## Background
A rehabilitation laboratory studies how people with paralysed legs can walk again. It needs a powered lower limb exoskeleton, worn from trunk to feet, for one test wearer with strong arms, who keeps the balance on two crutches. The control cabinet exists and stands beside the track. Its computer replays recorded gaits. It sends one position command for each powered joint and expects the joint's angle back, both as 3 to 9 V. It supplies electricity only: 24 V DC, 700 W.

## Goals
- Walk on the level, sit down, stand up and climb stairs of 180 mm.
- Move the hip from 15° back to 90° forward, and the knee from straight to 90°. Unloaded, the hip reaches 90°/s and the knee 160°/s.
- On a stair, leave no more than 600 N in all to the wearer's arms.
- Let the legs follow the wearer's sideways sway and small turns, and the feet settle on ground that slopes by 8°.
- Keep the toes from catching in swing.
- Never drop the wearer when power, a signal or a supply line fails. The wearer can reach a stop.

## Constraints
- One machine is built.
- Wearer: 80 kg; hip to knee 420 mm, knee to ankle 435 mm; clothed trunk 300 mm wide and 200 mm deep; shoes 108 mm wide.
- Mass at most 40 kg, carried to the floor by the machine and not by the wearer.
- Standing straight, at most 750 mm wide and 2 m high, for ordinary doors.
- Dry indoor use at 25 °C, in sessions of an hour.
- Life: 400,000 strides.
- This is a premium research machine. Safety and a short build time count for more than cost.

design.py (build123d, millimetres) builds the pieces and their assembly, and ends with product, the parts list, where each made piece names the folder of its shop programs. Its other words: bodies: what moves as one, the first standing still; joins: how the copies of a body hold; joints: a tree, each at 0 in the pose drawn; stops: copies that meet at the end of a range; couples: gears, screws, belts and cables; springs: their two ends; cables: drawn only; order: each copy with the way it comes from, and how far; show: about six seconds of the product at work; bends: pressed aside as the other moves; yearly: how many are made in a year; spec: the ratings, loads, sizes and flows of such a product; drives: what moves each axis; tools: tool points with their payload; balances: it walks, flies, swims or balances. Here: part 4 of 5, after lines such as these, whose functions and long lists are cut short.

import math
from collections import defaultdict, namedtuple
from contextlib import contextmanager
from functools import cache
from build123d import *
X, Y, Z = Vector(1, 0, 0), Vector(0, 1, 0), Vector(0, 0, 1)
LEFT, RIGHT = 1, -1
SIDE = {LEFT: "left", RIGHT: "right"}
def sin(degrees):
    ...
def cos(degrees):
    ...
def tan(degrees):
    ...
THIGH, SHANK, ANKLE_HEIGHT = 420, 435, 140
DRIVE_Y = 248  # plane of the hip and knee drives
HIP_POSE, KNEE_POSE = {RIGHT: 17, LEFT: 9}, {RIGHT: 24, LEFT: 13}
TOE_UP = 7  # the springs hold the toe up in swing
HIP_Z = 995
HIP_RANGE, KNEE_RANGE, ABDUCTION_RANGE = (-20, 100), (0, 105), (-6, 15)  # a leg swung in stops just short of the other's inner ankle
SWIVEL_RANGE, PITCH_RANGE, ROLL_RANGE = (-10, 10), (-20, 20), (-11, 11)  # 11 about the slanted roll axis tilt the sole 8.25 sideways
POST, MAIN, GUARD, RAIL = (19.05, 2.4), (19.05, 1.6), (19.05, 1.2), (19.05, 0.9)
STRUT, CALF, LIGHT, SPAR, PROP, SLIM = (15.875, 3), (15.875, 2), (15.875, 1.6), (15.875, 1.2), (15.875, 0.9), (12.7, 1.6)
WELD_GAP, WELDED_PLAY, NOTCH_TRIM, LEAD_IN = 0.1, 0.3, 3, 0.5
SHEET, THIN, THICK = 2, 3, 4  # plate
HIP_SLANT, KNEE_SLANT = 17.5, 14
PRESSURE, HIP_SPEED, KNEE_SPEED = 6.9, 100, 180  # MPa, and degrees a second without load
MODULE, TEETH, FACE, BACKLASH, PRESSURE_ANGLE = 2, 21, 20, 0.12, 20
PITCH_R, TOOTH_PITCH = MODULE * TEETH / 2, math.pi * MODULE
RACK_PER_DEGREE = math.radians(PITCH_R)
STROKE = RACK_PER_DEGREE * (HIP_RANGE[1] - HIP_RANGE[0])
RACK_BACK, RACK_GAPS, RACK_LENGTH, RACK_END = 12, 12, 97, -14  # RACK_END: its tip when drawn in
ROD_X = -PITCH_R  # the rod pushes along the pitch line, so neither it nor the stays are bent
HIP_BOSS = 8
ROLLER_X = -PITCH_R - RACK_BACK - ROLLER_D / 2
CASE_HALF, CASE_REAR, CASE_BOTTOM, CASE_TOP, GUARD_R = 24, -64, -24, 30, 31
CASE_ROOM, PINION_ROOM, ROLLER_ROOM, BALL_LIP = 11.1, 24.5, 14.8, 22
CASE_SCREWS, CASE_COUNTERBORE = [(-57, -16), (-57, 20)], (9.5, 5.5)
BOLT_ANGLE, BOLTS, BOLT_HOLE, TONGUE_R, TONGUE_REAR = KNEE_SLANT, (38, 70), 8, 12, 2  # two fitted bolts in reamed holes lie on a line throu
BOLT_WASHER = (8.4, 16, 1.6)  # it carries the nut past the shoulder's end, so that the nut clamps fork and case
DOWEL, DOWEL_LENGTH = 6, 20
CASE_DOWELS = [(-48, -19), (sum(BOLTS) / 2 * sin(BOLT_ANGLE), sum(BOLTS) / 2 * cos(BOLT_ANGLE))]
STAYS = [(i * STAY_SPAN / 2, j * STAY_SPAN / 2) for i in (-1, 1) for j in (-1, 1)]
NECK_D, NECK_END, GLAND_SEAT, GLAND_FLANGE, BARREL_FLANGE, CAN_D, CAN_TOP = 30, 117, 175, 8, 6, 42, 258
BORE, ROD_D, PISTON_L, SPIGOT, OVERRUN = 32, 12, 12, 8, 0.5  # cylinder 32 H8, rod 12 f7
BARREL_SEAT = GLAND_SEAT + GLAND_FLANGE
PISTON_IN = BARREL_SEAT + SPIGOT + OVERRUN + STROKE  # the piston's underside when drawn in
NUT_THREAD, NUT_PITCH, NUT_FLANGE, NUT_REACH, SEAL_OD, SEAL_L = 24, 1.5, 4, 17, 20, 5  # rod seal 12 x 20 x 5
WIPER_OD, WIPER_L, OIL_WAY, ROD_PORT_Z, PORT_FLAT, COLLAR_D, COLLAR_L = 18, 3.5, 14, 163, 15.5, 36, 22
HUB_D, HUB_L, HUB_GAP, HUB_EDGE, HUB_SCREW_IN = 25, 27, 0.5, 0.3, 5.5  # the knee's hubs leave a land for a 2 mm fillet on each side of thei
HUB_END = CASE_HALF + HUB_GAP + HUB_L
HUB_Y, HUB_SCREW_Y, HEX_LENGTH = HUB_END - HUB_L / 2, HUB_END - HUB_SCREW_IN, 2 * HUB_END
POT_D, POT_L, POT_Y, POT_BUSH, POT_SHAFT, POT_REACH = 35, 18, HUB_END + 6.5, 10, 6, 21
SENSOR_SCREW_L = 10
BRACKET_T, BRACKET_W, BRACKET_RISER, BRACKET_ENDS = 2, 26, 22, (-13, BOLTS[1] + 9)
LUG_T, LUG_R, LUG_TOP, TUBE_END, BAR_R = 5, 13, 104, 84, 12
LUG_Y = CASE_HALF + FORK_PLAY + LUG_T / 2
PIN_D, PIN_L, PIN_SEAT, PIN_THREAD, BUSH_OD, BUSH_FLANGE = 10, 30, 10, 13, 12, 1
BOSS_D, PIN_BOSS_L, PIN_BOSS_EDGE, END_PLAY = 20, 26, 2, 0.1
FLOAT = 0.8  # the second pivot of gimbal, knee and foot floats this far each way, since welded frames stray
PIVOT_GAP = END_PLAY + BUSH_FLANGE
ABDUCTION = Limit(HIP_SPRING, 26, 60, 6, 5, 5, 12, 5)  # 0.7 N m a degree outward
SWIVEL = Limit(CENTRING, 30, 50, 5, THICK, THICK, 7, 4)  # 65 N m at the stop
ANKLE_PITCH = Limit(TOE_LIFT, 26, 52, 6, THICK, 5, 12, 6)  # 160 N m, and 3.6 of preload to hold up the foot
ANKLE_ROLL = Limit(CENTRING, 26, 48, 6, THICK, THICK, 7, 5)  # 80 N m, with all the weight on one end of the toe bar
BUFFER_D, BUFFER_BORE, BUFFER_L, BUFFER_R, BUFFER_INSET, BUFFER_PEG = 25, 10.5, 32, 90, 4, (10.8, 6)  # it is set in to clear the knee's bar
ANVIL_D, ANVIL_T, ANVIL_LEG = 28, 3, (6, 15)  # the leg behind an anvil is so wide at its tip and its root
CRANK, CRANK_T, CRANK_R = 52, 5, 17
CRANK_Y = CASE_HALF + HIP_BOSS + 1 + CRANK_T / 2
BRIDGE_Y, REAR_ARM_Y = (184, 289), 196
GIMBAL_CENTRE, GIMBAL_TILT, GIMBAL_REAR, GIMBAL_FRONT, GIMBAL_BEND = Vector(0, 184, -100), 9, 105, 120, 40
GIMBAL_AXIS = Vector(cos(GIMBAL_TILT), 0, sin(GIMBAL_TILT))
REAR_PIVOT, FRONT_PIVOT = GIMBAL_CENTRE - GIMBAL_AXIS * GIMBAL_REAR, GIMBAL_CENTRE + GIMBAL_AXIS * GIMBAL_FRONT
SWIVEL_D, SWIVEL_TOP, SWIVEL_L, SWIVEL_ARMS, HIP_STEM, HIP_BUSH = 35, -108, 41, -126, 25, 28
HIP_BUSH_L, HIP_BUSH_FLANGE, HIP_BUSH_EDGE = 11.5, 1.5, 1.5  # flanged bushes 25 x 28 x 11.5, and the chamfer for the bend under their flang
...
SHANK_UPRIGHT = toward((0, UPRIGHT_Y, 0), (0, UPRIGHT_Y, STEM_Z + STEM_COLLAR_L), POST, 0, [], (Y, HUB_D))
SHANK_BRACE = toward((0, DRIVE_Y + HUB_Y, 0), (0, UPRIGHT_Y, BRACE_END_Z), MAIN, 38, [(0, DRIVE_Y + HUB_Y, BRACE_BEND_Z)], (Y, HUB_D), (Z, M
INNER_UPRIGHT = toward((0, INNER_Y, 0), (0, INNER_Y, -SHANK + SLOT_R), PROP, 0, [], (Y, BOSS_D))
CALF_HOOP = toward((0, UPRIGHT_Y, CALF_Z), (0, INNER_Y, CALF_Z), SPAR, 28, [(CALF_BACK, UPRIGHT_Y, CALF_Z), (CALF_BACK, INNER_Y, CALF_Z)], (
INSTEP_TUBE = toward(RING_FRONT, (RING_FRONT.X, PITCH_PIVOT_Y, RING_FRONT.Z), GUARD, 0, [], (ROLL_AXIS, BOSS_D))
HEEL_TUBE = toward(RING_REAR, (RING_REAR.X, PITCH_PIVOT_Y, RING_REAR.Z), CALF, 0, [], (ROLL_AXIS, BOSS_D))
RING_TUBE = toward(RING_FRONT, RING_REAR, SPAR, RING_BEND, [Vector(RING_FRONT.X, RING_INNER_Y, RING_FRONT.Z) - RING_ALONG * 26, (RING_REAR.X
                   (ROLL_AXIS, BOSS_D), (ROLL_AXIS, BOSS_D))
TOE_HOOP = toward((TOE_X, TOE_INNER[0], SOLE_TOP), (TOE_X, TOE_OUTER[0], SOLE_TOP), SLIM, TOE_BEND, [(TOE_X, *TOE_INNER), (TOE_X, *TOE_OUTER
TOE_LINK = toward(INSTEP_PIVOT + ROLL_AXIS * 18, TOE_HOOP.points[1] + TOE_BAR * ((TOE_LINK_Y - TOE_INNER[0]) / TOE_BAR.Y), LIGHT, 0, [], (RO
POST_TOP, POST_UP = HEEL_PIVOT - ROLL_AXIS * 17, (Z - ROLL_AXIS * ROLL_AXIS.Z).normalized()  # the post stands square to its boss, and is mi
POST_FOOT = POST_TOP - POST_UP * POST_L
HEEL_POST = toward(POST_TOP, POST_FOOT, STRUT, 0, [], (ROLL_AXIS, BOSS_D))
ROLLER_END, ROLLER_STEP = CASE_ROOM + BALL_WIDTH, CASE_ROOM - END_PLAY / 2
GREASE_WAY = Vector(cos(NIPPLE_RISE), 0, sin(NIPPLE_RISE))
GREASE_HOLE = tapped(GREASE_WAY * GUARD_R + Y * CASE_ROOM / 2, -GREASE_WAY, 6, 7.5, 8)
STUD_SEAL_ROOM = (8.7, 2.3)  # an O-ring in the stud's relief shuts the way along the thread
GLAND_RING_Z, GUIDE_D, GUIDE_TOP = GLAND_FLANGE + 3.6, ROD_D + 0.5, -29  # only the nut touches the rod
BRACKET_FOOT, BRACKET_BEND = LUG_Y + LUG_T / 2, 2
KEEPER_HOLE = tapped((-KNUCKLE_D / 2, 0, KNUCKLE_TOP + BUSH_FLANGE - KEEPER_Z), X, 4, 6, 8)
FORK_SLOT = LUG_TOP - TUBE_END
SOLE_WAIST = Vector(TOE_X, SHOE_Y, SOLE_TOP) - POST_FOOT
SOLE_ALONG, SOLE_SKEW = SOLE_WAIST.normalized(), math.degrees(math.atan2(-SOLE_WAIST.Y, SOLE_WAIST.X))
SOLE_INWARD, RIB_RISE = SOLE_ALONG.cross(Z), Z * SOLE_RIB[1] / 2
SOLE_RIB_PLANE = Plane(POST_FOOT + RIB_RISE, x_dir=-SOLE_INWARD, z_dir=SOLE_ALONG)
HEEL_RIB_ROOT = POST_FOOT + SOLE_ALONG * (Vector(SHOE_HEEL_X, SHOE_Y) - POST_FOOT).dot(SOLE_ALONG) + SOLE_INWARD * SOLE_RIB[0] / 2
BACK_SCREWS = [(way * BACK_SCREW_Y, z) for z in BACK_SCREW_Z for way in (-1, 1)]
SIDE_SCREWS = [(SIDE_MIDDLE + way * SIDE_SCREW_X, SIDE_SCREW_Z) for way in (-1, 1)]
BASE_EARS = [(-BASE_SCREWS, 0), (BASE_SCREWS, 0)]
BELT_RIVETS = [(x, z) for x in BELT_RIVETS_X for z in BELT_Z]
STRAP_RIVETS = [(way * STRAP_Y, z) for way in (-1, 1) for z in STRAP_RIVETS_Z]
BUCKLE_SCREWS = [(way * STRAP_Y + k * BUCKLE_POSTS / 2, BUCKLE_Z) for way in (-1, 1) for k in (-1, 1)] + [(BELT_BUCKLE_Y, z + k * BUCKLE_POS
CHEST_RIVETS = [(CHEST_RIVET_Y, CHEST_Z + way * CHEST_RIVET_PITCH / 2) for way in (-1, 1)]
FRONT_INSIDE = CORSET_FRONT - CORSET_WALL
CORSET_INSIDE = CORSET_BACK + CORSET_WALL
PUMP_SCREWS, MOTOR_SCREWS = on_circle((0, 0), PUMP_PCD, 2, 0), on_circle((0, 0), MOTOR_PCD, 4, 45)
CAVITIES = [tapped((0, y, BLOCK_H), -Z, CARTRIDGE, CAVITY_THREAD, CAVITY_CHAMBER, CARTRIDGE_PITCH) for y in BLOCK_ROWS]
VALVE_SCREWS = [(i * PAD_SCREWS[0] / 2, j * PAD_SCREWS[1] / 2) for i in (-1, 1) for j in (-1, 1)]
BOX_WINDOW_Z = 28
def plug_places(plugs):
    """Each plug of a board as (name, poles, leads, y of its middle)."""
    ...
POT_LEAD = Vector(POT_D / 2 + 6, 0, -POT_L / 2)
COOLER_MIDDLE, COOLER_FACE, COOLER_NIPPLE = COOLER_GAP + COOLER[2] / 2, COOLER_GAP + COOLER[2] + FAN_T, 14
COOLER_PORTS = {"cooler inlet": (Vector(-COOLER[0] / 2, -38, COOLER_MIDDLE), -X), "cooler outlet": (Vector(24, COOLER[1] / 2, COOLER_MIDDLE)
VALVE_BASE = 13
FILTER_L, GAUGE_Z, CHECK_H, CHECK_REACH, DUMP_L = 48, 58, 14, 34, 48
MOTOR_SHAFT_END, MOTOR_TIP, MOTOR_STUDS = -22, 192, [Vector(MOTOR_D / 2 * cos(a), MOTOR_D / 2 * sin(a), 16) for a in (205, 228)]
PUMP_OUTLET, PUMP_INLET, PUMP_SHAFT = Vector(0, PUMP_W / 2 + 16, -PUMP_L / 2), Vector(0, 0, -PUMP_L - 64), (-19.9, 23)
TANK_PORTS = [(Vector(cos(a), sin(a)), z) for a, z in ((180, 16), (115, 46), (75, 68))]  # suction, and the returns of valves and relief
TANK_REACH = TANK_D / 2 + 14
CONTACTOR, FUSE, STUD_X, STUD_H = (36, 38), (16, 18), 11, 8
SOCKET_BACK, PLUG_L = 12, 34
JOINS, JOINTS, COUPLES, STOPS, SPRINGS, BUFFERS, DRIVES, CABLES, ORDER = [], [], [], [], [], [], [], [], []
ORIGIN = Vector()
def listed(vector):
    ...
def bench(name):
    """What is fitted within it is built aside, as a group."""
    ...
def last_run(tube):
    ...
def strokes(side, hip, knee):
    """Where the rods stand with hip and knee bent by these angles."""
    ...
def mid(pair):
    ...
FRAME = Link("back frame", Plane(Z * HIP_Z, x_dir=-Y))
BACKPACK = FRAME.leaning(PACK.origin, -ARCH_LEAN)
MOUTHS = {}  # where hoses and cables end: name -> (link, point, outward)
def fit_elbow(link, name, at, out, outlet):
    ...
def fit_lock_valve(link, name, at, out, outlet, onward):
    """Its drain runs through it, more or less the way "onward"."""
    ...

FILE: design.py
def build_drive(name, link, output, slant, extension, span, sense, port, outlets, kind=""):
    """A cylinder whose rack turns the pinion; sense is the way that the rod goes as the joint bends. Gives its group, the pinion and its frame."""
    unit = link.leaning(Y * DRIVE_Y, slant, side=LEFT)
    rod, roller, gear = (unit.within(body=body) for body in (f"{name} rod", f"{name} roller", output.body))
    port, top_outlet, rod_outlet = (Vector(way.X, way.Y * link.side, way.Z) for way in (port, *outlets))
    tip, axis = RACK_END - extension, X * ROD_X
    turn = math.degrees((TOOTH_PITCH / 2 + tip) / PITCH_R)
    tooth = Vector(-cos(turn), 0, sin(turn))

    def own(piece):
        return (kind + piece).capitalize()

    def case_with_bearing(piece, way):
        half = unit.fit(own(piece))
        cup, cage = unit.place(own("Needle bearing cup"), way * (CASE_ROOM + LEAD_IN), z=way, press=half), gear.place(own("Needle bearing cage"), way * (CASE_ROOM + LEAD_IN), z=way)
        unit.put([cup, cage], -way, 20)
        return half

    with bench(roller.body) as roller_group:
        wheel = roller.fit("Roller", X * ROLLER_X, z=Y)
        for way in (-Y, Y):
            at = X * ROLLER_X + way * ROLLER_STEP
            unit.put([unit.place("Roller bearing outer ring", at, z=way), roller.place("Roller bearing inner ring", at, z=way, press=wheel)], way, 10)
    with bench(f"{name} cover") as cover:
        case_with_bearing("Gear case cover", Y)
        unit.fit("Grease nipple", GREASE_HOLE.at, Y, GREASE_WAY, travel=8)
    with bench(f"{name} gland nut") as gland_nut:
        nut = unit.fit("Gland nut", axis + Z * NECK_END)
        unit.fit("Wiper", axis + Z * (NECK_END - NUT_FLANGE), way=-Z, travel=8, press=nut)
    with bench(f"{name} gland") as gland_group:
        gland = unit.fit("Gland", axis + Z * GLAND_SEAT, port)
        unit.fit("Rod seal", axis + Z * (NECK_END + NUT_REACH), way=-Z, travel=26)
        unit.put(gland_nut, -Z, 22)
        unit.fit("Gland seal", axis + Z * (GLAND_SEAT + GLAND_RING_Z), travel=10)
    with bench(f"{name} piston") as piston_group:
        piston = rod.fit("Piston", axis + Z * (PISTON_IN - extension))
        rod.fit("Piston seal", axis + Z * (PISTON_IN - extension + PISTON_L / 2), travel=10)
    with bench(f"{name} drive") as group:
        case = case_with_bearing("Gear case", -Y)
        for x, z in CASE_DOWELS:
            unit.fit("Dowel", (x, -DOWEL_LENGTH / 2, z), z=Y, travel=15, press=case)
        roller.put(roller_group, Y, 35)
        rack = rod.fit("Rack", (-PITCH_R, 0, tip), travel=RACK_LENGTH)
        gear.fit("Thrust washer", Y * -(FACE / 2 + END_PLAY / 2), z=-Y, way=Y, travel=15)
        pinion = gear.fit(own("Pinion"), x=tooth, z=Y, travel=40)
        gear.fit("Thrust washer", Y * (FACE / 2 + END_PLAY / 2), z=Y, travel=26)
        unit.put(cover, Y, 40)
        for x, z in CASE_SCREWS:
            unit.fit("Case screw", (x, CASE_HALF - CASE_COUNTERBORE[1], z), z=Y, travel=40)
        for x, y in STAYS:
            unit.fit("Stay", axis + (x, y, CASE_TOP), travel=12)
        rod.fit("Piston rod", axis + Z * (tip + RACK_LENGTH), travel=15)
        unit.put(gland_group, Z, 140)
        rod.fit("Stud seal", axis + Z * (PISTON_IN - extension + STUD_SEAL_ROOM[1] / 2), travel=14)
        unit.put(piston_group, Z, 15)
        barrel = unit.fit("Barrel", axis + Z * BARREL_SEAT, travel=70)
        for x, y in STAYS:
            unit.fit("Barrel screw", axis + (x, y, BARREL_SEAT + BARREL_FLANGE), travel=28)
        fit_lock_valve(unit, f"{name} push", axis + Z * CAN_TOP, Z, top_outlet, -X)
        valve = fit_lock_valve(unit, f"{name} pull", axis + port * PORT_FLAT + Z * ROD_PORT_Z, port, rod_outlet, Z)
        spare, out = MOUTHS[f"{name} pull drain in"][1:]
        unit.fit("Drain cap", spare, z=out, travel=6, crimp=valve)

    unit.hinge(name, output, ORIGIN, -Y * sense, span)
    unit.hinge(roller.body, roller, X * ROLLER_X, Y)
    JOINTS.append({"name": rod.body, "type": "slide", "on": unit.body, "moves": rod.body, "at": listed(unit.point(axis + Z * NECK_END)), "axis": listed(unit.way(-Z)),
                   "range": sorted(sense * RACK_PER_DEGREE * angle for angle in span)})
    if sense < 0:
        STOPS.append({"joint": rod.body, "at": JOINTS[-1]["range"][1], "between": [piston, gland]})
    COUPLES.append({"follows": name, "drive": rod.body, "ratio": sense / RACK_PER_DEGREE, "between": [pinion, rack]})
    COUPLES.append({"follows": roller.body, "drive": rod.body, "friction": True, "between": [wheel, rack]})
    push, pull = (PRESSURE * math.pi / 4 * (BORE**2 - d**2) for d in (0, ROD_D))  # 116 and 100 N m at the joint
    DRIVES.append({"joint": rod.body, "by": [barrel, piston], "rated": round(pull), "peak": round(push), "speed": round(RACK_PER_DEGREE * (HIP_SPEED if sense > 0 else KNEE_SPEED)),
                   "brake": True})  # the brake is a lock valve on each port of the cylinder, which shuts the oil in when it loses power
    # the hubs stand on the hexagon with their set screws to the front
    hubs = max((gear.within(x=(-cos(turn + 60 * k), 0, sin(turn + 60 * k)), z=Y) for k in range(6)), key=lambda hub: hub.way(Y).dot(output.way(X)))
    return (group, pinion), hubs


def fit_hub(hubs, piece, length, end, **more):
    """A hub on one end of the hexagon, with its set screw outermost."""
    return hubs.fit(piece, Z * end * (HUB_END - length / 2), X * end, Z * end, **more)


def close_drive(name, link, hubs, slant, drive, output, way):
    """Bolts a drive into its fork with the potentiometer's bracket, after the next link and the hexagon shaft have gone in."""
    bolts = link.leaning(Y * DRIVE_Y, slant - BOLT_ANGLE)
    out = Z * link.side
    (drive, pinion), (output, *eyes) = drive, output
    link.put(drive, -X, 90)
    link.put(output, way, 60)
    hubs.fit("Hexagon shaft", x=X * link.side, z=out, travel=HEX_LENGTH + 5, glue=[pinion, *eyes])  # set in retaining compound, so that the joint has no lash
    hubs.fit("Hub set screw", Y * HUB_D / 2 - out * HUB_SCREW_Y, z=Y, travel=10)
    with bench(f"{name} sensor") as sensor:
        bolts.fit("Sensor bracket", x=Z, z=Y)
        bolts.put([bolts.place("Potentiometer", Y * POT_Y, Z, -Y), hubs.place("Potentiometer shaft", out * POT_Y, z=-out)], Y, 25)
        bolts.fit("Potentiometer nut", Y * (POT_Y - BRACKET_T), z=-Y, travel=20)
    bolts.put(sensor, Y, 20)
    for s in BOLTS:
        bolts.fit("Drive bolt", (0, BRACKET_FOOT + BRACKET_T, s), z=Y, travel=75)
        bolts.fit("Drive washer", (0, -BRACKET_FOOT, s), z=-Y, travel=14)
        bolts.fit("Drive nut", (0, -BRACKET_FOOT - BOLT_WASHER[2], s), z=-Y, travel=14)
    hubs.fit("Sensor set screw", Y * (POT_SHAFT / 2 + SENSOR_SCREW_L) + out * HUB_SCREW_Y, z=Y, travel=14)
    MOUTHS[f"{name} angle"] = bolts, Vector(0, POT_Y - POT_LEAD.Z, POT_LEAD.X), Z


def fit_bushes(link, boss, at, out, play=0):
    link.fit("Pivot bush", at + out * (PIVOT_GAP + play), z=-out, travel=10, press=boss)
    link.fit("Pivot bush", at + out * (PIN_L - PIVOT_GAP - play), z=out, travel=10, press=boss)


def fit_pivot_screw(link, at, out):
    link.fit("Pivot screw", at - out * PIN_SEAT, z=out, travel=PIN_L + PIN_SEAT + PIN_THREAD + 2)


def fit_stop(link, at, out, down, limit):
    kind = "Heavy stop" if limit.screw > 5 else "Stop"
    screw = link.fit(f"{kind} screw", at + down * limit.stop, z=out, travel=18)
    link.fit(f"{kind} nut", at + down * limit.stop - out * limit.fixed, z=-out, travel=13)
    return screw


def spring_axis(name, fixed, moving, screw, slotted, at, out, down, span, axis, limit, gap=PIVOT_GAP):
    """A passive axis: its hinge, the spring in the windows, and the stops where the screw's head ends its slot."""
    across, spring = out.cross(down), limit.spring
    middle = at + out * ((gap + limit.slotted - limit.fixed) / 2) + down * limit.window
    ends = [middle + across * (way * spring.fitted / 2) for way in (-1, 1)]
    copy = fixed.fit(spring.piece, ends[0], out, across, way=out, travel=spring.outside)
    fixed.hinge(name, moving, at, axis, span, after=strokes(fixed.side, 45, 50))
    SPRINGS.append({"copy": copy, "from": fixed.spot(ends[0]), "to": moving.spot(ends[1]), "window": True})
    STOPS.extend({"joint": name, "at": end, "between": [screw, slotted]} for end in span)


def fit_strap(link, name, z, tubes):
    """A strap serves both sides: on the right it lies the other way up."""
    ORDER.append({"put": [link.place(name, Z * z, X, Z * link.side, tie=tubes)], "in_place": "tied"})


def build_leg(side):
    name = SIDE[side]
    hip, knee = HIP_POSE[side], KNEE_POSE[side]
    pelvis = FRAME.within(side=side)
    yoke = pelvis.leaning(ORIGIN, hip, f"{name} yoke")
    hoop, thigh = yoke.within(body=f"{name} hoop"), yoke.within(body=f"{name} thigh")
    at_knee = thigh.within(Z * -THIGH)
    shank = at_knee.leaning(ORIGIN, -knee, f"{name} shank")
    upright = shank.within((0, UPRIGHT_Y, -SHANK), body=f"{name} knuckle")
    knuckle = shank.leaning(Z * -SHANK, TOE_UP, upright.body)
    ring, foot = knuckle.within(body=f"{name} ankle ring"), knuckle.within(body=f"{name} foot")

    hip_drive, hip_hubs = build_drive(f"{name} hip", pelvis, yoke, HIP_SLANT, (hip - HIP_RANGE[0]) * RACK_PER_DEGREE, [end - hip for end in HIP_RANGE], 1, -Y, (-Y, -X), "hip ")
    knee_drive, knee_hubs = build_drive(f"{name} knee", at_knee, shank, KNEE_SLANT, STROKE + OVERRUN - knee * RACK_PER_DEGREE, [end - knee for end in KNEE_RANGE], -1, X,
                                        (Y.rotate(Axis.Z, LOCK_TURN), Y.rotate(Axis.X, -LOCK_TURN)))

    gimbal_up = Vector(-sin(GIMBAL_TILT), 0, cos(GIMBAL_TILT))
    gimbal = [(REAR_PIVOT, -GIMBAL_AXIS, "rear"), (FRONT_PIVOT, GIMBAL_AXIS, "front")]
    buffer = REAR_PIVOT - GIMBAL_AXIS * PIVOT_GAP / 2 - gimbal_up * BUFFER_R - Y * (BUFFER_L / 2 + BUFFER_INSET)
    with bench(yoke.body) as yoke_group:
        bridge, hip_eyes = yoke.tube("Yoke bridge", YOKE_BRIDGE), []
        for way in (-1, 1):
            crank = yoke.fit("Hip crank", Y * (DRIVE_Y + way * CRANK_Y), way=Y * way, travel=40, weld=bridge)
            hip_eyes.append(fit_hub(hip_hubs, "Hip hub", HUB_L - HIP_BOSS, side * way, travel=12, weld=crank))
        for (at, out, end), tube in zip(gimbal, (YOKE_REAR_ARM, YOKE_FRONT_ARM)):
            arm = yoke.tube(f"yoke {end} arm", tube, travel=20, handed=True, weld=bridge)
            boss = yoke.fit("Long pin boss" if end == "rear" else "Pin boss", at, z=out, way=last_run(tube), travel=20, weld=arm)
            if end == "rear":
                plate = yoke.fit("Abduction stop plate", at - out * ABDUCTION.fixed / 2, Y, gimbal_up, out, 10, weld=boss)
                seat = yoke.fit("Buffer seat", buffer, z=Y, travel=10, weld=plate)
        rubber = yoke.fit("Buffer", buffer, z=Y, travel=10, press=seat)
        for y, out in zip(BRIDGE_Y, (-Y, Y)):
            yoke.fit("Tube plug", (0, y, -CRANK), z=out, travel=12, press=bridge)
    swivel = Vector(0, DRIVE_Y, HEAD_TOP + THICK)
    with bench(hoop.body) as hoop_group:
        sleeve = hoop.fit("Swivel boss", swivel + Z * HIP_BUSH_FLANGE)
        swivel_plate = hoop.fit("Swivel plate", swivel + Z * (SWIVEL_GAP + THICK / 2), Y, -X, -Z, 10, weld=sleeve)
        for (at, out, end), tube in zip(gimbal, (HOOP_REAR_ARM, HOOP_FRONT_ARM)):
            arm = hoop.tube(f"hoop {end} arm", tube, travel=20, handed=True, weld=sleeve)
            boss = hoop.fit("Bush boss" if end == "rear" else "Floating boss", at + out * PIVOT_GAP, z=out, way=last_run(tube), travel=20, weld=arm)
            if end == "rear":
                abduction_plate = hoop.fit("Abduction plate", at + out * (PIVOT_GAP + ABDUCTION.slotted / 2), Y, gimbal_up, -out, 10, weld=boss)
                anvil = hoop.fit("Buffer anvil", buffer + Y * (BUFFER_L + ANVIL_T / 2), way=-Y, travel=10, weld=abduction_plate)
            fit_bushes(hoop, boss, at, out, FLOAT * (end == "front"))
        for z, out in ((SWIVEL_TOP - SWIVEL_L, -Z), (SWIVEL_TOP, Z)):
            hoop.fit("Swivel bush", (0, DRIVE_Y, z), z=out, travel=14, press=sleeve)
    inner_knee = Y * KNEE_PIVOT_Y
    with bench(thigh.body) as thigh_group:
        head = thigh.lay("Thigh head", (0, DRIVE_Y, HEAD_TOP - HEAD_T / 2), Y, X)
        thigh.fit("Hip stem", (0, DRIVE_Y, HEAD_TOP - HEAD_T), travel=14, weld=head)
        thigh.fit("Swivel stop plate", swivel - Z * THICK / 2, Y, -X, Z, 50, weld=head)
        for y in (LUG_Y, -LUG_Y):
            fork = at_knee.fit("Thigh tube", (0, DRIVE_Y + y, TUBE_END), way=-Z, travel=14, weld=head)
            at_knee.fit("Knee lug", Y * (DRIVE_Y + y), way=-Z, travel=FORK_SLOT + 4, weld=fork)
        cuff = thigh.tube("thigh hoop", THIGH_HOOP, travel=20, handed=True, weld=fork)
        boss = at_knee.fit("Floating boss", inner_knee - Y * PIVOT_GAP, z=-Y, way=-Z, travel=20, weld=cuff)
        fit_bushes(at_knee, boss, inner_knee, -Y, FLOAT)
    with bench(shank.body) as shank_group:
        post = shank.tube("Shank upright", SHANK_UPRIGHT)
        shank.fit("Ankle stem", (0, UPRIGHT_Y, STEM_Z), way=-Z, travel=STEM_PLUG_L + 4, weld=post)
        brace = shank.tube("Shank brace", SHANK_BRACE, Y, 20, weld=post)
        up = knee_hubs.plane.to_local_coords(knee_hubs.plane.origin + shank.way(Z))
        knee_eyes = [fit_hub(knee_hubs, "Hub", HUB_L, side * way, way=up, travel=20, weld=tube) for way, tube in ((-1, post), (1, brace))]
        calf = shank.tube("Calf hoop", CALF_HOOP, travel=20, weld=post)
        inner = shank.tube("Inner upright", INNER_UPRIGHT, X, 20, weld=calf)
        shank.fit("Pin boss", inner_knee, z=-Y, way=Z, travel=20, weld=inner)
        slot = shank.fit("Slot plate", (0, INNER_Y, -SHANK), way=-Z, travel=TANG_L + 4, weld=inner)
        shank.fit("Anchor pin", (0, INNER_Y + LIGHT[0] / 2, ANCHOR_Z - SHANK), z=-Y, travel=20, press=inner)
    pitch = Y * PITCH_PIVOT_Y
    with bench(knuckle.body) as knuckle_group:
        cup = upright.fit("Knuckle")
        boss = knuckle.fit("Bush boss", pitch - Y * PIVOT_GAP, z=-Y, way=(sin(-TOE_UP), 0, -cos(TOE_UP)), travel=20, weld=cup)
        pitch_plate = knuckle.fit("Pitch plate", pitch - Y * (PIVOT_GAP + ANKLE_PITCH.slotted / 2), way=Y, travel=10, weld=boss)
        fit_bushes(knuckle, boss, pitch, -Y)
        upright.fit("Lower knuckle bush", Z * (KNUCKLE_TOP + BUSH_FLANGE - ANKLE_STEM_L), travel=45, press=cup)
        upright.fit("Upper knuckle bush", Z * KNUCKLE_TOP, travel=14, press=cup)
    roll_up = (RING_UP - ROLL_AXIS * RING_UP.dot(ROLL_AXIS)).normalized()
    inward = ROLL_AXIS.cross(roll_up) * cos(ROLL_SPRING_RISE) + roll_up * sin(ROLL_SPRING_RISE)  # the roll spring lies low, behind the ring
    rolls = [(INSTEP_PIVOT, ROLL_AXIS), (HEEL_PIVOT, -ROLL_AXIS)]
    with bench(ring.body) as ring_group:
        plate = ring.fit("Heel plate", pitch + Y * THICK / 2)
        ring.fit("Pin boss", pitch, z=-Y, way=Y, travel=8, weld=plate)
        bosses = []
        for (at, out), piece, tube in zip(rolls, ("Instep tube", "Heel tube"), (INSTEP_TUBE, HEEL_TUBE)):
            bosses.append(ring.fit("Pin boss", at, z=out, way=-Y, travel=20, weld=ring.tube(piece, tube, -Y, 10, weld=plate)))
        ring.fit("Roll stop plate", HEEL_PIVOT + ROLL_AXIS * THICK / 2, inward.cross(ROLL_AXIS), -inward, -ROLL_AXIS, 10, weld=bosses[1])
        ring.fit("Ring lug", Y * RING_INNER_Y, RING_ALONG, RING_UP, travel=10, weld=ring.tube("Ring tube", RING_TUBE, -Y, 20, weld=bosses))
    with bench(foot.body) as foot_group:
        sole = foot.lay("Sole", Z * (SOLE_TOP - SOLE_T / 2))
        rib = foot.fit(f"{name.capitalize()} sole rib", SOLE_RIB_PLANE.origin, -SOLE_INWARD, SOLE_ALONG, Z, 12, weld=sole)
        heel_post = foot.tube("Heel post", HEEL_POST, POST_UP, 24, weld=[sole, rib])
        foot.fit("Heel rib", HEEL_RIB_ROOT + RIB_RISE, SOLE_ALONG, SOLE_INWARD, Z, 12, weld=[sole, rib])
        toe_rib = foot.fit("Toe rib", POST_FOOT + SOLE_WAIST + RIB_RISE, X, Y, Z, 12, weld=[sole, rib])
        toe = foot.tube("Toe hoop", TOE_HOOP, travel=14, weld=toe_rib)
        link = foot.tube("toe link", TOE_LINK, -last_run(TOE_LINK), 20, handed=True, weld=toe)
        bosses = [foot.fit("Floating boss", INSTEP_PIVOT + ROLL_AXIS * PIVOT_GAP, z=ROLL_AXIS, way=roll_up, travel=20, weld=link),
                  foot.fit("Bush boss", HEEL_PIVOT - ROLL_AXIS * PIVOT_GAP, z=-ROLL_AXIS, way=roll_up, travel=20, weld=heel_post)]
        roll_plate = foot.fit("Roll plate", HEEL_PIVOT - ROLL_AXIS * (PIVOT_GAP + THICK / 2), inward.cross(ROLL_AXIS), -inward, ROLL_AXIS, 10, weld=bosses[1])
        for boss, (at, out), play in zip(bosses, rolls, (FLOAT, 0)):
            fit_bushes(foot, boss, at, out, play)
        foot.lay("Tread", Z * (SOLE_TREAD / 2 - ANKLE_HEIGHT), way=-Z, travel=10, glue=sole)

    with bench(f"{name} ankle") as ankle_group:
        ring.put(ring_group)
        foot.put(foot_group, -roll_up, 60)
        for at, out in rolls:
            fit_pivot_screw(ring, at, out)
        stop = fit_stop(ring, HEEL_PIVOT, -ROLL_AXIS, inward, ANKLE_ROLL)
        spring_axis(f"{name} ankle roll", ring, foot, stop, roll_plate, HEEL_PIVOT, -ROLL_AXIS, inward, ROLL_RANGE, ROLL_AXIS, ANKLE_ROLL)
        knuckle.put(knuckle_group, Z, 90)
        fit_pivot_screw(ring, pitch, -Y)
        stop = fit_stop(ring, pitch, -Y, -Z, ANKLE_PITCH)
        spring_axis(f"{name} ankle pitch", knuckle, ring, stop, pitch_plate, pitch, -Y, -Z, PITCH_RANGE, -Y, ANKLE_PITCH)
    with bench(f"{name} swivel") as swivel_group:
        thigh.put(thigh_group)
        close_drive(f"{name} knee", at_knee, knee_hubs, KNEE_SLANT, knee_drive, (shank_group, *knee_eyes), -Z)
        stop = fit_stop(thigh, swivel, Z, X, SWIVEL)
        hoop.put(hoop_group, Z, 50)
        thigh.fit("Swivel washer", (0, DRIVE_Y, STEM_TOP), travel=10)
        thigh.fit("Swivel screw", (0, DRIVE_Y, STEM_TOP + SWIVEL_WASHER[2]), travel=20)
        spring_axis(f"{name} hip rotation", hoop, thigh, stop, swivel_plate, swivel, Z, X, SWIVEL_RANGE, Z, SWIVEL, SWIVEL_GAP)

    close_drive(f"{name} hip", pelvis, hip_hubs, HIP_SLANT, hip_drive, (yoke_group, *hip_eyes), -Z)
    hoop.put(swivel_group, Y, 120)
    for at, out, end in gimbal:
        fit_pivot_screw(yoke, at, out)
    stop = fit_stop(yoke, REAR_PIVOT, -GIMBAL_AXIS, -gimbal_up, ABDUCTION)
    spring_axis(f"{name} hip abduction", yoke, hoop, stop, abduction_plate, REAR_PIVOT, -GIMBAL_AXIS, -gimbal_up, ABDUCTION_RANGE, GIMBAL_AXIS, ABDUCTION)
    BUFFERS.append([rubber, anvil])
    fit_pivot_screw(shank, inner_knee, -Y)
    upright.put(ankle_group, -Z, 60)
    upright.fit("Keeper screw", KEEPER_HOLE.at + X * KEEPER_SUNK, z=-X, travel=10, glue=cup)  # set clear of the groove's floor, in thread locker
    hooks = [Vector(0, RETURN_Y, z - SHANK - (PIN_D + RETURN_WIRE) / 2) for z in (0, RETURN_FITTED)]
    SPRINGS.append({"copy": shank.fit("Return spring", hooks[0], way=-Y, travel=20), "from": [ring.body, listed(shank.point(hooks[0]))], "to": shank.spot(hooks[1])})
    guide = ring.fit("Pivot screw", Y * (RING_INNER_Y - RING_LUG_T / 2), z=-Y, travel=52)
    shank.hinge(f"{name} ankle rotation", upright, (0, UPRIGHT_Y, STEM_Z), Z, SWIVEL_RANGE)
    STOPS.extend({"joint": f"{name} ankle rotation", "at": end, "between": [guide, slot]} for end in SWIVEL_RANGE)
    for link, at, tube in ((thigh, (0, DRIVE_Y - LUG_Y, THIGH_CLIP_Z), fork), (shank, (0, UPRIGHT_Y, SHANK_CLIP_Z), post)):
        ORDER.append({"put": [link.place("Band clip", at, clamp=tube)], "in_place": "opened"})
        for piece, way in (("Clip screw", -Y), ("Clip nut", Y)):
            link.fit(piece, Vector(at) + X * CLIP_SCREW_X + way * (CLIP_GAP / 2 + CLIP_T), z=way, travel=10)
    fit_strap(thigh, "Thigh strap", THIGH_STRAP_Z, [cuff, fork])
    fit_strap(shank, "Shin strap", SHIN_STRAP_Z, [inner, post])
    fit_strap(foot, "Heel strap", HEEL_STRAP_Z, toe)
    return pelvis, yoke, hoop, thigh


def build_back_frame():
    sides = [FRAME.within(side=side) for side in (LEFT, RIGHT)]
    posts = [FRAME.within(Y * side * ARCH_Y) for side in (LEFT, RIGHT)]
    with bench("arch") as arch:
        left = posts[0].tube("Back post", BACK_POST)
        lower, upper = (link.tube("Cross tube", CROSS_TUBE, -Y, 20, weld=left) for link in (FRAME.within((SPINE_X, 0, LOWER_CROSS_Z)), BACKPACK.within(Z * UPPER_CROSS)))
        ribs = [BACKPACK.fit(piece, Y * y, way=-Y, travel=y + ARCH_Y + 5, weld=upper) for piece, y in (("Ring rib", RIB_Y[1]), ("Neck rib", RIB_Y[0]))]
        right = posts[1].tube("Back post", BACK_POST, -Y, 20, weld=[lower, upper])
        crown = FRAME.tube("Arch", ARCH, travel=20, weld=[link.tube("Arch socket", ARCH_SOCKET, travel=20, weld=post) for link, post in zip(posts, (left, right))])
        FRAME.fit("Hanger", ARCH_CROWN + Z * GUARD[0] / 2, Y, travel=10, weld=crown)
        BACKPACK.lay("Deck", Z * (DECK_UNDER + DECK_T / 2), way=-X, travel=140, weld=ribs)
        FRAME.lay("Tank shelf", (TANK_X, TANK_Y, SHELF_Z + SHEET / 2), way=-X, travel=30, weld=lower)
        FRAME.fit("Plug panel", X * (PANEL_FACE + SHEET / 2), Y, way=-X, travel=10, weld=right)
    hoop = FRAME.tube("Pelvic hoop", PELVIC_HOOP)
    for half in sides:
        beam = half.tube("Hip beam", HIP_BEAM, X, 25, weld=hoop)
        half.fit("Side plate", Y * (CORSET_Y + THIN / 2), way=-Y, travel=10, weld=beam)
        for y in (DRIVE_Y - LUG_Y, DRIVE_Y + LUG_Y):
            half.fit("Hip bar", Y * y, way=Y, travel=BEAM_END - y + 6, weld=beam)
        half.fit("Beam plug", HIP_BEAM.points[-1], z=Y, travel=12, press=beam)
    FRAME.put(arch, Z, 25)
    JOINS.extend([half, hoop, "weld"] for half in (left, right))
    FRAME.fit("Back plate", X * (PLATE_BACK + THIN / 2), Y, way=X, travel=10, weld=[hoop, lower])

def build_corset():
    switches = FRAME.within((SWITCH_BOX_AT[0], CORSET_Y, SWITCH_BOX_AT[1]), -X, Y)
    with bench("switch box") as switch_box:
        switches.fit("Switch box")
        switches.fit("Cable grommet", (SWITCH_BOX[0] / 2, SWITCH_PITCH / 2, SWITCH_CABLE_Z), z=X, travel=8)
        for piece, way in (("Stop button", 1), ("Task switch", -1)):
            switches.fit(piece, (0, way * SWITCH_PITCH / 2, SWITCH_BOX[2]), travel=38)
            switches.fit("Switch nut", (0, way * SWITCH_PITCH / 2, SWITCH_BOX[2] - SWITCH_WALL), z=-Z, travel=40)
    for name, way, out in (("switches", 1, X), ("stop button", 1, -Y), ("task switch", -1, Y)):
        MOUTHS[name] = switches, Vector(0, way * SWITCH_PITCH / 2, SWITCH_CABLE_Z) + out * SWITCH_D / 2, out
    with bench("corset") as corset:
        shell = FRAME.fit("Corset")
        webbing = [(FRAME.fit(piece, Z * z, way=(1, -1, 0), travel=30), (CORSET_FRONT, BELT_BUCKLE_Y, z), Z) for piece, z in zip(("Upper belt", "Lower belt"), BELT_Z)]
        webbing += [(FRAME.fit("Chest strap", X * (CORSET_FRONT + WEBBING_T / 2), Y, way=X, travel=10), (CORSET_FRONT, BELT_BUCKLE_Y, CHEST_Z), Z)]
        for y, z in CHEST_RIVETS:
            FRAME.fit("Rivet", (CORSET_FRONT + WEBBING_T, y, z), z=X, travel=12)
        for side in (LEFT, RIGHT):
            FRAME.within(side=side).fit("Front pad", X * (FRONT_INSIDE - FRONT_PAD_T / 2), Y, way=-X, travel=10, glue=shell)
        webbing += [(FRAME.fit("Shoulder strap", Y * y, travel=260), (CORSET_FRONT, y, BUCKLE_Z), Y) for y in (-STRAP_Y, STRAP_Y)]
        for x, z in BELT_RIVETS:
            FRAME.fit("Rivet", (x, -CORSET_Y - WEBBING_T, z), z=-Y, travel=12)
        for y, z in STRAP_RIVETS:
            FRAME.fit("Rivet", (CORSET_BACK, y, z), z=-X, travel=12)
        for strap, at, across in webbing:
            FRAME.fit("Buckle", at, across, X, travel=12, clamp=strap)
        for y, z in BUCKLE_SCREWS:
            FRAME.fit("Buckle washer", (FRONT_INSIDE, y, z), z=-X, travel=4)
            FRAME.fit("Buckle screw", (FRONT_INSIDE - BUCKLE_WASHER[2], y, z), z=-X, travel=12)
        FRAME.fit("Back pad", (CORSET_INSIDE + PAD_T / 2, 0, mid(BACK_SCREW_Z)), Y, way=X, travel=10, glue=shell)
        for side in (LEFT, RIGHT):
            FRAME.within(side=side).fit("Side pad", (SIDE_MIDDLE, CORSET_Y - CORSET_WALL - PAD_T / 2, SIDE_PAD_Z), way=-Y, travel=10, glue=shell)
        switches.put(switch_box, Z, 10)
        for x, y in SWITCH_SCREWS:
            switches.fit("Switch box screw", (x, y, -CORSET_WALL), z=-Z, travel=16)
    FRAME.put(corset, X, 200)
    bolts = [(FRAME, Vector(CORSET_INSIDE, y, z), X) for y, z in BACK_SCREWS]
    for z in BACK_SCREW_Z:
        FRAME.fit("Back strip", (CORSET_INSIDE + BACKING_T / 2, 0, z), Y, way=X, travel=12)
    for side in (LEFT, RIGHT):
        half = FRAME.within(side=side)
        half.fit("Side strip", (SIDE_MIDDLE, CORSET_Y - CORSET_WALL - BACKING_T / 2, SIDE_SCREW_Z), way=-Y, travel=12)
        bolts += [(half, Vector(x, CORSET_Y - CORSET_WALL, z), -Y) for x, z in SIDE_SCREWS]
    for link, at, inward in bolts:
        link.fit("Corset screw", at + inward * BACKING_T, z=inward, travel=24)
        link.fit("Corset nut", at - inward * (CORSET_WALL + THIN), z=-inward, travel=12)


def build_pump():
    motor = BACKPACK.within((*MOTOR_AT, DECK_TOP))
    adapter = motor.within(Z * -DECK_T)
    pump = adapter.within(Z * -ADAPTER_L)
    rotor, coupling, gears = (link.within(body="pump rotor") for link in (motor, adapter.within(Z * -COUPLING_Z), pump))
    parts = [motor.place("Motor"), rotor.place("Motor shaft")]
    motor.put(parts, Z, 26)

    def coupling_hub(end):
        coupling.fit("Coupling hub", ORIGIN, X * end, Z * end, Z * -end, 14)
        coupling.fit("Coupling screw", (0, FLAT_DEPTH - SHAFT_D / 2 - COUPLING_SCREW_L, end * COUPLING_SCREWS), z=-Y, travel=8)

    coupling_hub(1)
    coupling.fit("Coupling spider", way=-Z, travel=12)
    adapter.fit("Pump adapter", way=-Z, travel=40)
    for x, y in MOTOR_SCREWS:
        adapter.fit("Motor screw", (x, y, -ADAPTER_FLANGE[1]), z=-Z, travel=20)
    with bench("pump") as group:
        pump.put([pump.place("Pump"), gears.place("Pump shaft")])
        coupling_hub(-1)
    pump.put(group, -Z, 36)
    for x, y in PUMP_SCREWS:
        pump.fit("Pump screw", (x, y, -PUMP_L), z=-Z, travel=62)
    motor.hinge("pump", rotor, ORIGIN, Z)
    DRIVES.append({"joint": "pump", "by": parts, "rated": 1.35, "peak": 4, "speed": 3500 * 6, "brake": False})
    MOUTHS.update({"pump outlet": (pump, PUMP_OUTLET, Y), "pump inlet": (pump, PUMP_INLET, -Z)})
    for pole, at in zip(("minus", "plus"), MOTOR_STUDS):
        out = Vector(at.X, at.Y).normalized()
        MOUTHS[f"motor {pole}"] = motor, at + out * STUD_H, out

    tank = FRAME.within((TANK_X, TANK_Y, SHELF_Z + SHEET))
    tank.fit("Reservoir", travel=15)
    tank.fit("Lock nut", Z * -SHEET, z=-Z, travel=14)
    for name, (out, z) in zip(("suction", "valve return", "relief return"), TANK_PORTS):
        MOUTHS[name] = tank, out * TANK_REACH + Z * z, out

    block = BACKPACK.within((*BLOCK_AT, DECK_TOP))
    cartridges = []
    for piece, cavity in zip(("Relief valve", "Dump valve"), CAVITIES):
        with bench(piece.lower()) as group:
            block.fit(piece, cavity.at)
            block.fit("Cartridge seal", cavity.at - Z * CAVITY_RECESS[1] / 2, way=-Z, travel=30)
            block.fit("Nose seal", cavity.at - Z * NOSE_RING_DEPTH, way=-Z, travel=6)
        cartridges.append(group)
        MOUTHS[piece.lower()] = block, cavity.at + Z * DUMP_L, Z
    with bench("supply block") as group:
        block.fit("Supply block")
        block.fit("Port plug", (0, -BLOCK_W / 2, BLOCK_T), z=-Y, travel=10)
        for name, y, z in (("inlet", BLOCK_ROW, BLOCK_P), ("gauge line", -BLOCK_ROW, BLOCK_P), ("relief", 0, BLOCK_T)):
            fit_elbow(block, name, (BLOCK_X[1], y, z), X, -Z)
        for cartridge in cartridges:
            block.put(cartridge, Z, CARTRIDGE_DEPTH + 2)
        block.fit("Pressure gauge", (BLOCK_RISER, -BLOCK_ROW, BLOCK_H), -Y, travel=10)
        block.fit("Filter", (BLOCK_RISER, BLOCK_ROW, BLOCK_H), travel=10)
        block.fit("Check valve", (BLOCK_RISER, BLOCK_ROW, BLOCK_H + FILTER_L), Y, travel=10)
    block.put(group, X, 80)
    for x, y in BLOCK_SCREWS:
        block.fit("Block screw", (x, y, BLOCK_H), travel=56)
        block.fit("Block nut", (x, y, -DECK_T), z=-Z, travel=30)
    store = BACKPACK.within((ACCUMULATOR_AT[0], RIB_Y[0] + SHEET / 2, ACCUMULATOR_AT[1]), X, Y)
    store.fit("Accumulator", travel=230)
    store.fit("Accumulator nut", Z * -SHEET, z=-Z, travel=14)
    store.fit("Double elbow", Z * -ACCUMULATOR_NECK_L, X, -Z, travel=12)
    for k, name in enumerate(("accumulator branch", "accumulator"), 1):
        MOUTHS[name] = store, Vector(ELBOW_REACH, 0, -ACCUMULATOR_NECK_L - k * ELBOW_H), X
    MOUTHS["check valve"] = block, Vector(BLOCK_RISER, BLOCK_ROW + CHECK_REACH, BLOCK_H + FILTER_L + CHECK_H), Y


def build_valves():
    manifold = FRAME.within((PLATE_BACK - MANIFOLD[2], 0, MANIFOLD_Z), -Y, -X)
    with bench("valves") as group:
        manifold.fit("Valve manifold")
        for joint, x in zip(JOINT_NAMES[::-1], VALVE_X):
            manifold.fit("Servo valve", X * x, travel=8)
            for i, j in VALVE_SCREWS:
                manifold.fit("Valve screw", (x + i, j, VALVE_BASE), travel=24)
            MOUTHS[f"{joint} servo"] = manifold, Vector(x, 0, VALVE[2] + 4), Z
            for line, way in (("a", 1), ("b", -1)):
                outlet = Vector(math.copysign(sin(SERVICE_TURN), x), 0, cos(SERVICE_TURN))
                fit_elbow(manifold, f"{joint} {line}", (x + way * PAD_CIRCLE / 2, way * MANIFOLD[1] / 2, -SERVICE_DEPTH), Y * way, outlet)
        manifold.fit("Nipple", (0, -MANIFOLD[1] / 2, -GALLERY_DEPTH), z=-Y, travel=10)
        MOUTHS["store"] = manifold, Vector(0, -MANIFOLD[1] / 2 - NIPPLE_L, -GALLERY_DEPTH), -Y
        manifold.fit("Drain tee", (0, MANIFOLD[1] / 2, -GALLERY_DEPTH), z=Y, travel=10)
        for side, name in SIDE.items():
            for joint, high in zip(("hip", "knee"), DRAIN_TEES[::-1]):
                MOUTHS[f"{name} {joint} drain"] = manifold, Vector(-side * DRAIN_REACH, MANIFOLD[1] / 2 + high, -GALLERY_DEPTH), X * -side
        for name, piece, way in (("pressure", "Pressure transducer", -1), ("return", "Temperature switch", 1)):
            fit_elbow(manifold, name, (-MANIFOLD[0] / 2, way * GALLERY_Y, -GALLERY_DEPTH), -X, Z)
            manifold.fit(piece, (MANIFOLD[0] / 2, way * GALLERY_Y, -GALLERY_DEPTH), Z, X, travel=10)
            MOUTHS[piece.lower()] = manifold, Vector(MANIFOLD[0] / 2 + SENSOR_L, way * GALLERY_Y, -GALLERY_DEPTH), X
    manifold.put(group, Z, 50)
    for x, y in MANIFOLD_SCREWS:
        manifold.fit("Manifold screw", (x, y, 0), travel=44)
    cooler = FRAME.within((PLATE_BACK, 0, COOLER_Z), -Y, -X)
    cooler.fit("Oil cooler", travel=30)
    for x, y in COOLER_EARS:
        cooler.fit("Cooler screw", (x, y, THIN), travel=10)
    MOUTHS.update({name: (cooler, at + out * COOLER_NIPPLE, out) for name, (at, out) in COOLER_PORTS.items()})
    MOUTHS["fan"] = cooler, Vector(-COOLER[0] / 2, 30, COOLER_FACE - FAN_T / 2), -X


def build_electrics():
    for piece, at, high in (("Contactor", CONTACTOR_AT, CONTACTOR[1]), ("Fuse holder", FUSE_AT, FUSE[1])):
        unit = BACKPACK.within((*at, DECK_TOP))
        unit.fit(piece, way=X, travel=70)
        for x, y in BASE_EARS:
            unit.fit("Base screw", (x, y, BASE_T), travel=10)
        for end, way in (("rear", -1), ("front", 1)):
            MOUTHS[f"{piece.lower()} {end}"] = unit, Vector(way * STUD_X, 0, high + STUD_H), Z
    MOUTHS["contactor coil"] = BACKPACK, Vector(CONTACTOR_AT[0] - BASE_SCREWS + 5, CONTACTOR_AT[1], DECK_TOP + CONTACTOR[1] - 6), -X
    box = BACKPACK.within((*BOX_AT, DECK_TOP))
    with bench("control box") as group:
        box.fit("Control box")
        box.fit("Edge grommet", (-BOX[0] / 2, 0, BOX_WINDOW_Z), Y, X, -X, 8)
    box.put(group, -X, 140)
    z = BOX_T
    for length, piece in zip(SPACERS, ("Stop board", "Valve amplifier board", None)):
        for x, y in BOX_SCREWS:
            box.fit("Short standoff" if length < 10 else "Long standoff", (x, y, z), travel=BOX_H - z + SHORT_STUD)
        z += length + BOARD_T
        if piece:
            box.fit(piece, Z * (z - BOARD_T), travel=BOX_H - z + 4)
    box.lay("Control box lid", Z * (BOX_H + BOX_T / 2), way=Z, travel=10)
    for x, y in BOX_SCREWS:
        box.fit("Lid screw", (x, y, BOX_H + BOX_T), travel=10)
    for k, (kind, (y, z)) in enumerate(zip(POLES, SOCKETS)):
        socket = FRAME.fit(f"{kind} socket", (PANEL_FACE, y, z), z=-X, travel=16)
        FRAME.fit("Socket nut", (PANEL_FACE + SHEET, y, z), Z, X, travel=10)
        FRAME.fit(f"{kind} plug", (PANEL_FACE, y, z), z=-X, travel=12, press=socket)  # pushed on and held by its lock ring
        MOUTHS.update({f"socket {k}": (FRAME, Vector(PANEL_FACE + SOCKET_BACK, y, z), X), f"plug {k}": (FRAME, Vector(PANEL_FACE - PLUG_L, y, z), -X)})
    return box


build_back_frame()
build_pump()
CONTROL_BOX = build_electrics()
build_corset()
build_valves()
LEGS = {side: build_leg(side) for side in (LEFT, RIGHT)}


# ---- Hoses and cables; the hoses wear burst sleeves, and the ties that hold them to the tubes are left off
PALE, BLACK, HOSE, DRAIN, LEAD, LOOM, MOTOR_WIRE, TETHER = "#d8d6cc plastic", "black rubber", 7, 6, 2.5, 3.5, 6, 6


def run(d, finish, start, *route):
    """A hose or cable from one mouth to another, through (link, point) places."""
    *via, end = route
    stations = [MOUTHS[start][:2], *via, MOUTHS[end][:2]]
    points = [link.point(at) for link, at in stations]
    legs = [b - a for a, b in zip(points, points[1:])]
    ways = [MOUTHS[start][0].way(MOUTHS[start][2]), *[(a / a.length**2 + b / b.length**2).normalized() for a, b in zip(legs, legs[1:])], -MOUTHS[end][0].way(MOUTHS[end][2])]
    CABLES.append({"d": d, "finish": finish, "through": [[link.body, listed(point), listed(way)] for (link, at), point, way in zip(stations, points, ways)]})


def on(link, *points):
    return [(link, point) for point in points]


TRUNK = {}
for board, plugs in enumerate((STOP_PLUGS, AMPLIFIER_PLUGS)):
    top = BOX_T + sum(SPACERS[:board + 1]) + (board + 1) * BOARD_T
    for plug, poles, leads, middle in plug_places(plugs):
        for k, name in enumerate(leads):
            layer, y, z = 2 * board + k % 2, middle + ((k + 0.5) / len(leads) - 0.5) * poles / 2 * PLUG_PITCH, top + PLUG_Z + k % 2 * PLUG_PITCH
            MOUTHS[f"board {name}"] = CONTROL_BOX, Vector(PLUG_X, y, z), -X
            TRUNK[name] = on(CONTROL_BOX, (-74, y, z), (-86 - z, 0.8 * y, -8)) + on(FRAME, (-222 - 5 * layer, BOX_AT[1] + 0.6 * y, 550), (-190 - 4 * layer, BOX_AT[1] + 0.5 * y, 440))


def from_board(d, name, *route):
    run(d, BLACK, f"board {name}", *TRUNK[name], *route)


for side, (pelvis, yoke, hoop, thigh) in LEGS.items():
    name, fore = SIDE[side], 56 * (side == RIGHT)  # the right knee's hoses loop in front of the hip, the left one's behind it
    run(HOSE, PALE, f"{name} hip a", *on(pelvis, (-170, 122, 262), (-150, 166, 260)), f"{name} hip push")
    run(HOSE, PALE, f"{name} hip b", *on(pelvis, (-170, 116, 186), (-158, 170, 164), (-124, 208, 146)), f"{name} hip pull")
    run(HOSE, PALE, f"{name} knee a", *on(pelvis, (-186, 88, 268), (-162, 166, 236), (-62, 196, 204), (-18, 256, 178), (fore - 12, 290, 126), (1.9 * fore - 42, 292, 34)), *on(yoke, (2 * fore - 56, 296, -34)),
        *on(thigh, (0.5 * fore - 46, 310, -120), (-92, 304, -152)), f"{name} knee push")
    run(HOSE, PALE, f"{name} knee b", *on(pelvis, (-186, 88, 196), (-160, 166, 202), (-58, 186, 188), (-4, 248, 168), (fore - 4, 288, 122), (2 * fore - 34, 284 + fore / 5, 36)), *on(yoke, (2 * fore - 48, 290, -36)),
        *on(thigh, (0.7 * fore, 294, -160), (8 + fore / 3, 304, -226), (-22, 296, -258)), f"{name} knee pull")
    # An overloaded cylinder blows into its drain, which refills the other side and takes the difference to the tank, past the servo valve
    for joint, way in (("hip", [(-16, -35, 205), (14, -26, 236), (20, -10, 264)]), ("knee", [(14, 10, 205), (14, 8, 240), (12, 6, 268)])):
        unit = MOUTHS[f"{name} {joint} push"][0]
        run(DRAIN, BLACK, f"{name} {joint} pull drain out", *on(unit.within(side=side), *way), f"{name} {joint} push drain in")
    run(DRAIN, BLACK, f"{name} hip push drain out", *on(pelvis, (-150, 222, 250), (-160, 160, 272), (-160, 110, 275), (-151, 60, 282)), f"{name} hip drain")
    run(DRAIN, BLACK, f"{name} knee push drain out", *on(thigh, (-128, 258, -166), (-118, 296, -150), (-66, 312, -104)), *on(yoke, (-66, 304, -34)),
        *on(pelvis, (-54, 302, 34), (-36, 292, 126), (-30, 256, 192), (-70, 200, 212), (-160, 166, 250), (-156, 110, 271), (-149, 60, 275)), f"{name} knee drain")
    round_back = [(-200, 100, 340), (-160, 166, 290), (-66, 200, 222), (-26, 262, 186)]
    to_knee = on(pelvis, (fore - 26, 298, 120), (1.3 * fore - 34, 300, 36)) + on(yoke, (1.2 * fore - 36, 302, -40))
    for k, (lead, end, down) in enumerate((("hip angle", "hip angle", on(pelvis, *round_back[2:], (-8, 302, 110))),
                                           ("knee angle", "knee angle", on(pelvis, *round_back[2:]) + to_knee + on(thigh, (fore / 3 - 10, 296, -170), (4, 298, -310))),
                                           ("hip locks", "hip push coil", on(pelvis, (-134, 230, 288), (-112, 286, 274))),
                                           ("knee locks", "knee push coil", on(pelvis, *round_back[2:]) + to_knee + on(thigh, (-34, 296, -150), (-46, 240, -172), (-60, 202, -168))))):
        across = on(FRAME, (-204 - 4 * k, 0, 396)) * (side == RIGHT)
        way = [(link, Vector(at) + Vector(-1, 0, 4) * k * (link is not thigh)) for link, at in on(pelvis, *round_back[:2]) + down]
        from_board(LEAD, f"{name} {lead}", *across, *way, f"{name} {end}")
    run(LEAD, BLACK, f"{name} hip push coil", *on(pelvis, (-82, 284, 226), (-36, 250, 200), (-22, 222, 174)), f"{name} hip pull coil")
    run(LEAD, BLACK, f"{name} knee push coil", *on(thigh, (-68, 202, -184), (-44, 202, -238)), f"{name} knee pull coil")
for joint, x in zip(JOINT_NAMES[::-1], VALVE_X):
    from_board(LEAD, f"{joint} servo", *on(FRAME, (-220, (BOX_AT[1] - x) / 2, 330), (-222, -x, 250)), f"{joint} servo")
for name, end, z in (("pressure transducer", "pressure transducer", 222), ("pressure contact", "pressure transducer", 216), ("temperature switch", "temperature switch", 240)):
    from_board(LEAD, name, *on(FRAME, (-216, -20, z + 80), (-196, -112, z + 20), (-162, -130, z + 2)), end)
from_board(LEAD, "fan", *on(FRAME, (-182, 66, 390)), "fan")
from_board(LOOM, "switches", *on(FRAME, (-186, 116, 340), (-150, 166, 300), (-76, 184, 232), (-20, CORSET_Y + SWITCH_CABLE_Z, SWITCH_BOX_AT[1] + SWITCH_PITCH / 2)), "switches")
run(LOOM, BLACK, "stop button", "task switch")
run(LEAD, BLACK, "board watch out", TRUNK["watch out"][0], TRUNK["watch in"][0], "board watch in")
for k, name in enumerate(("feed", "loop", "commands", "angles"), 2):
    y, z = SOCKETS[k]
    from_board(LOOM, name, *on(FRAME, (-196, -10, 412 - 4 * k), (-150, -56, 398 - 4 * k), (-128, -62 - 2 * k, z + 34)), f"socket {k}")
run(LEAD, BLACK, "board dump valve", *TRUNK["dump valve"][:2], *on(BACKPACK, (-166, 84, 200), (-110, 44, 250), (-48, 16, 266)), "dump valve")
run(LEAD, BLACK, "board relief valve", *TRUNK["relief valve"][:2], *on(BACKPACK, (-168, 86, 204), (-110, 46, 256), (-52, 8, 276), (-34, -20, 266)), "relief valve")
run(LEAD, BLACK, "board contactor coil", *TRUNK["contactor coil"][:2], *on(BACKPACK, (-172, 50, 170), (-162, -46, 190), (-100, -74, 186)), "contactor coil")
run(MOTOR_WIRE, BLACK, "socket 0", *on(FRAME, (-114, -120, 376), (-116, -122, 430)), *on(BACKPACK, (-20, -122, 80), (-76, -116, 136), (-80, -112, 186), (-58, -112, 210)), "fuse holder rear")
run(MOTOR_WIRE, BLACK, "fuse holder front", *on(BACKPACK, (-15, -121, 212), (-15, -94, 232)), "contactor front")
run(MOTOR_WIRE, BLACK, "contactor rear", *on(BACKPACK, (-58, -84, 224), (-120, -96, 204), (-152, -76, 174)), "motor plus")
run(MOTOR_WIRE, BLACK, "motor minus", *on(BACKPACK, (-178, -56, 160)), *on(FRAME, (-262, -92, 560), (-250, -100, 430), (-200, -96, 384), (-140, -86, 388), (-121, -85, 378)), "socket 1")

# The pump feeds the block's dump valve, filter and check valve, then the manifold and the accumulator, whose branch comes back to the block's gauge and relief valve; the return passes the cooler
run(9, PALE, "suction", *on(FRAME, (-234, -95, 436), (-265, -82, 419), (-275, -44, 413), (-262, -18, 430)), "pump inlet")
run(HOSE, PALE, "pump outlet", *on(BACKPACK, (-86, 62, 58), (-30, 56, 50), (16, 24, 80)), "inlet")
run(HOSE, PALE, "check valve", *on(BACKPACK, (8, 80, 240), (22, 80, 176), (20, 78, 100), (-18, 70, 26)), *on(FRAME, (-176, 112, 390), (-204, 124, 290), (-196, 110, 228)), "pressure")
run(HOSE, PALE, "store", *on(FRAME, (-172, -14, 158), (-218, -40, 190), (-226, -52, 300), (-208, -44, 400), (-160, -36, 446)), *on(BACKPACK, (4, -60, 44), (10, -100, 88)), "accumulator")
run(HOSE, PALE, "accumulator branch", *on(BACKPACK, (12, -82, 103), (24, -46, 108)), "gauge line")
run(HOSE, PALE, "relief", *on(BACKPACK, (22, -4, 100), (2, -4, 58)), "relief return")
run(HOSE, PALE, "return", *on(FRAME, (-200, 102, 262), (-180, 92, 294)), "cooler inlet")
run(HOSE, PALE, "cooler outlet", *on(FRAME, (-168, -14, 430), (-190, -18, 462)), "valve return")

# The tether is taped twice, hangs on the plug panel by a strain cord, and lies on the floor on its way to the computer
TETHER_R, TAPE = 6.2, (19.4, 21, 25)
TAPES = [(Vector(-241, -106, 244), Vector(-tan(36), tan(10), -1).normalized()), (Vector(-308, -78, 114), Vector(-tan(19), tan(11), -1).normalized())]
TETHER_WAY = [*[at + way * (k * TAPE[2] * 0.7) for at, way in TAPES for k in (-1, 1)],
              *[Vector(p) for p in ((-363, -36, -146), (-411, -6, -555), (-456, -2, -846), (-441, -86, 30 - HIP_Z), (-400, -190, 14 - HIP_Z), (-324, -342, 12 - HIP_Z), (-256, -600, 11 - HIP_Z))]]
TETHER_RUNS = [*[way for at, way in TAPES for k in (-1, 1)], *[(b - a).normalized() for a, b in zip(TETHER_WAY[3:], [*TETHER_WAY[5:], TETHER_WAY[-1]])]]
for k, turn in enumerate((300, 60, 0, 120, 240, 180)):
    places = []
    for at, way in zip(TETHER_WAY, TETHER_RUNS):
        behind = (Y + X * (4 * way.Y**2)).cross(way).normalized()
        places.append((FRAME, at + (behind * cos(turn) + way.cross(behind) * sin(turn)) * TETHER_R))
    MOUTHS[f"computer {k}"] = *places.pop(), -TETHER_RUNS[-1]
    run(TETHER, BLACK, f"plug {k}", *places, f"computer {k}")
MOUTHS.update({"cord hole": (FRAME, Vector(PANEL_FACE, *CORD_HOLE[0]), -X), "cord knot": (FRAME, TAPES[0][0] - Y * TAPE[1] / 2, -Y)})
run(LEAD, BLACK, "cord hole", "cord knot")
for at, way in TAPES:
    ORDER.append({"put": [FRAME.place("Tether tape", at - way * (TAPE[2] / 2), Y, way)], "in_place": "wound"})


# ---- Pieces
STEEL, FRAME_STEEL, GEAR_STEEL, ALLOY = "structural steel S355", "alloy steel 42CrMo4", "case-hardening steel 16MnCr5", "aluminium 6061-T6"
SILVER, DARK = "#b4b4ae paint", "#26262a paint"


def made(names, material, finish, **more):
    return {name: {"folder": name.lower().replace(" ", "_"), "material": material, "finish": finish, **more} for name in names.split(", ")}


def handed(names):
    return ", ".join(f"{side} {name}" for name in names.split(", ") for side in ("Left", "Right"))
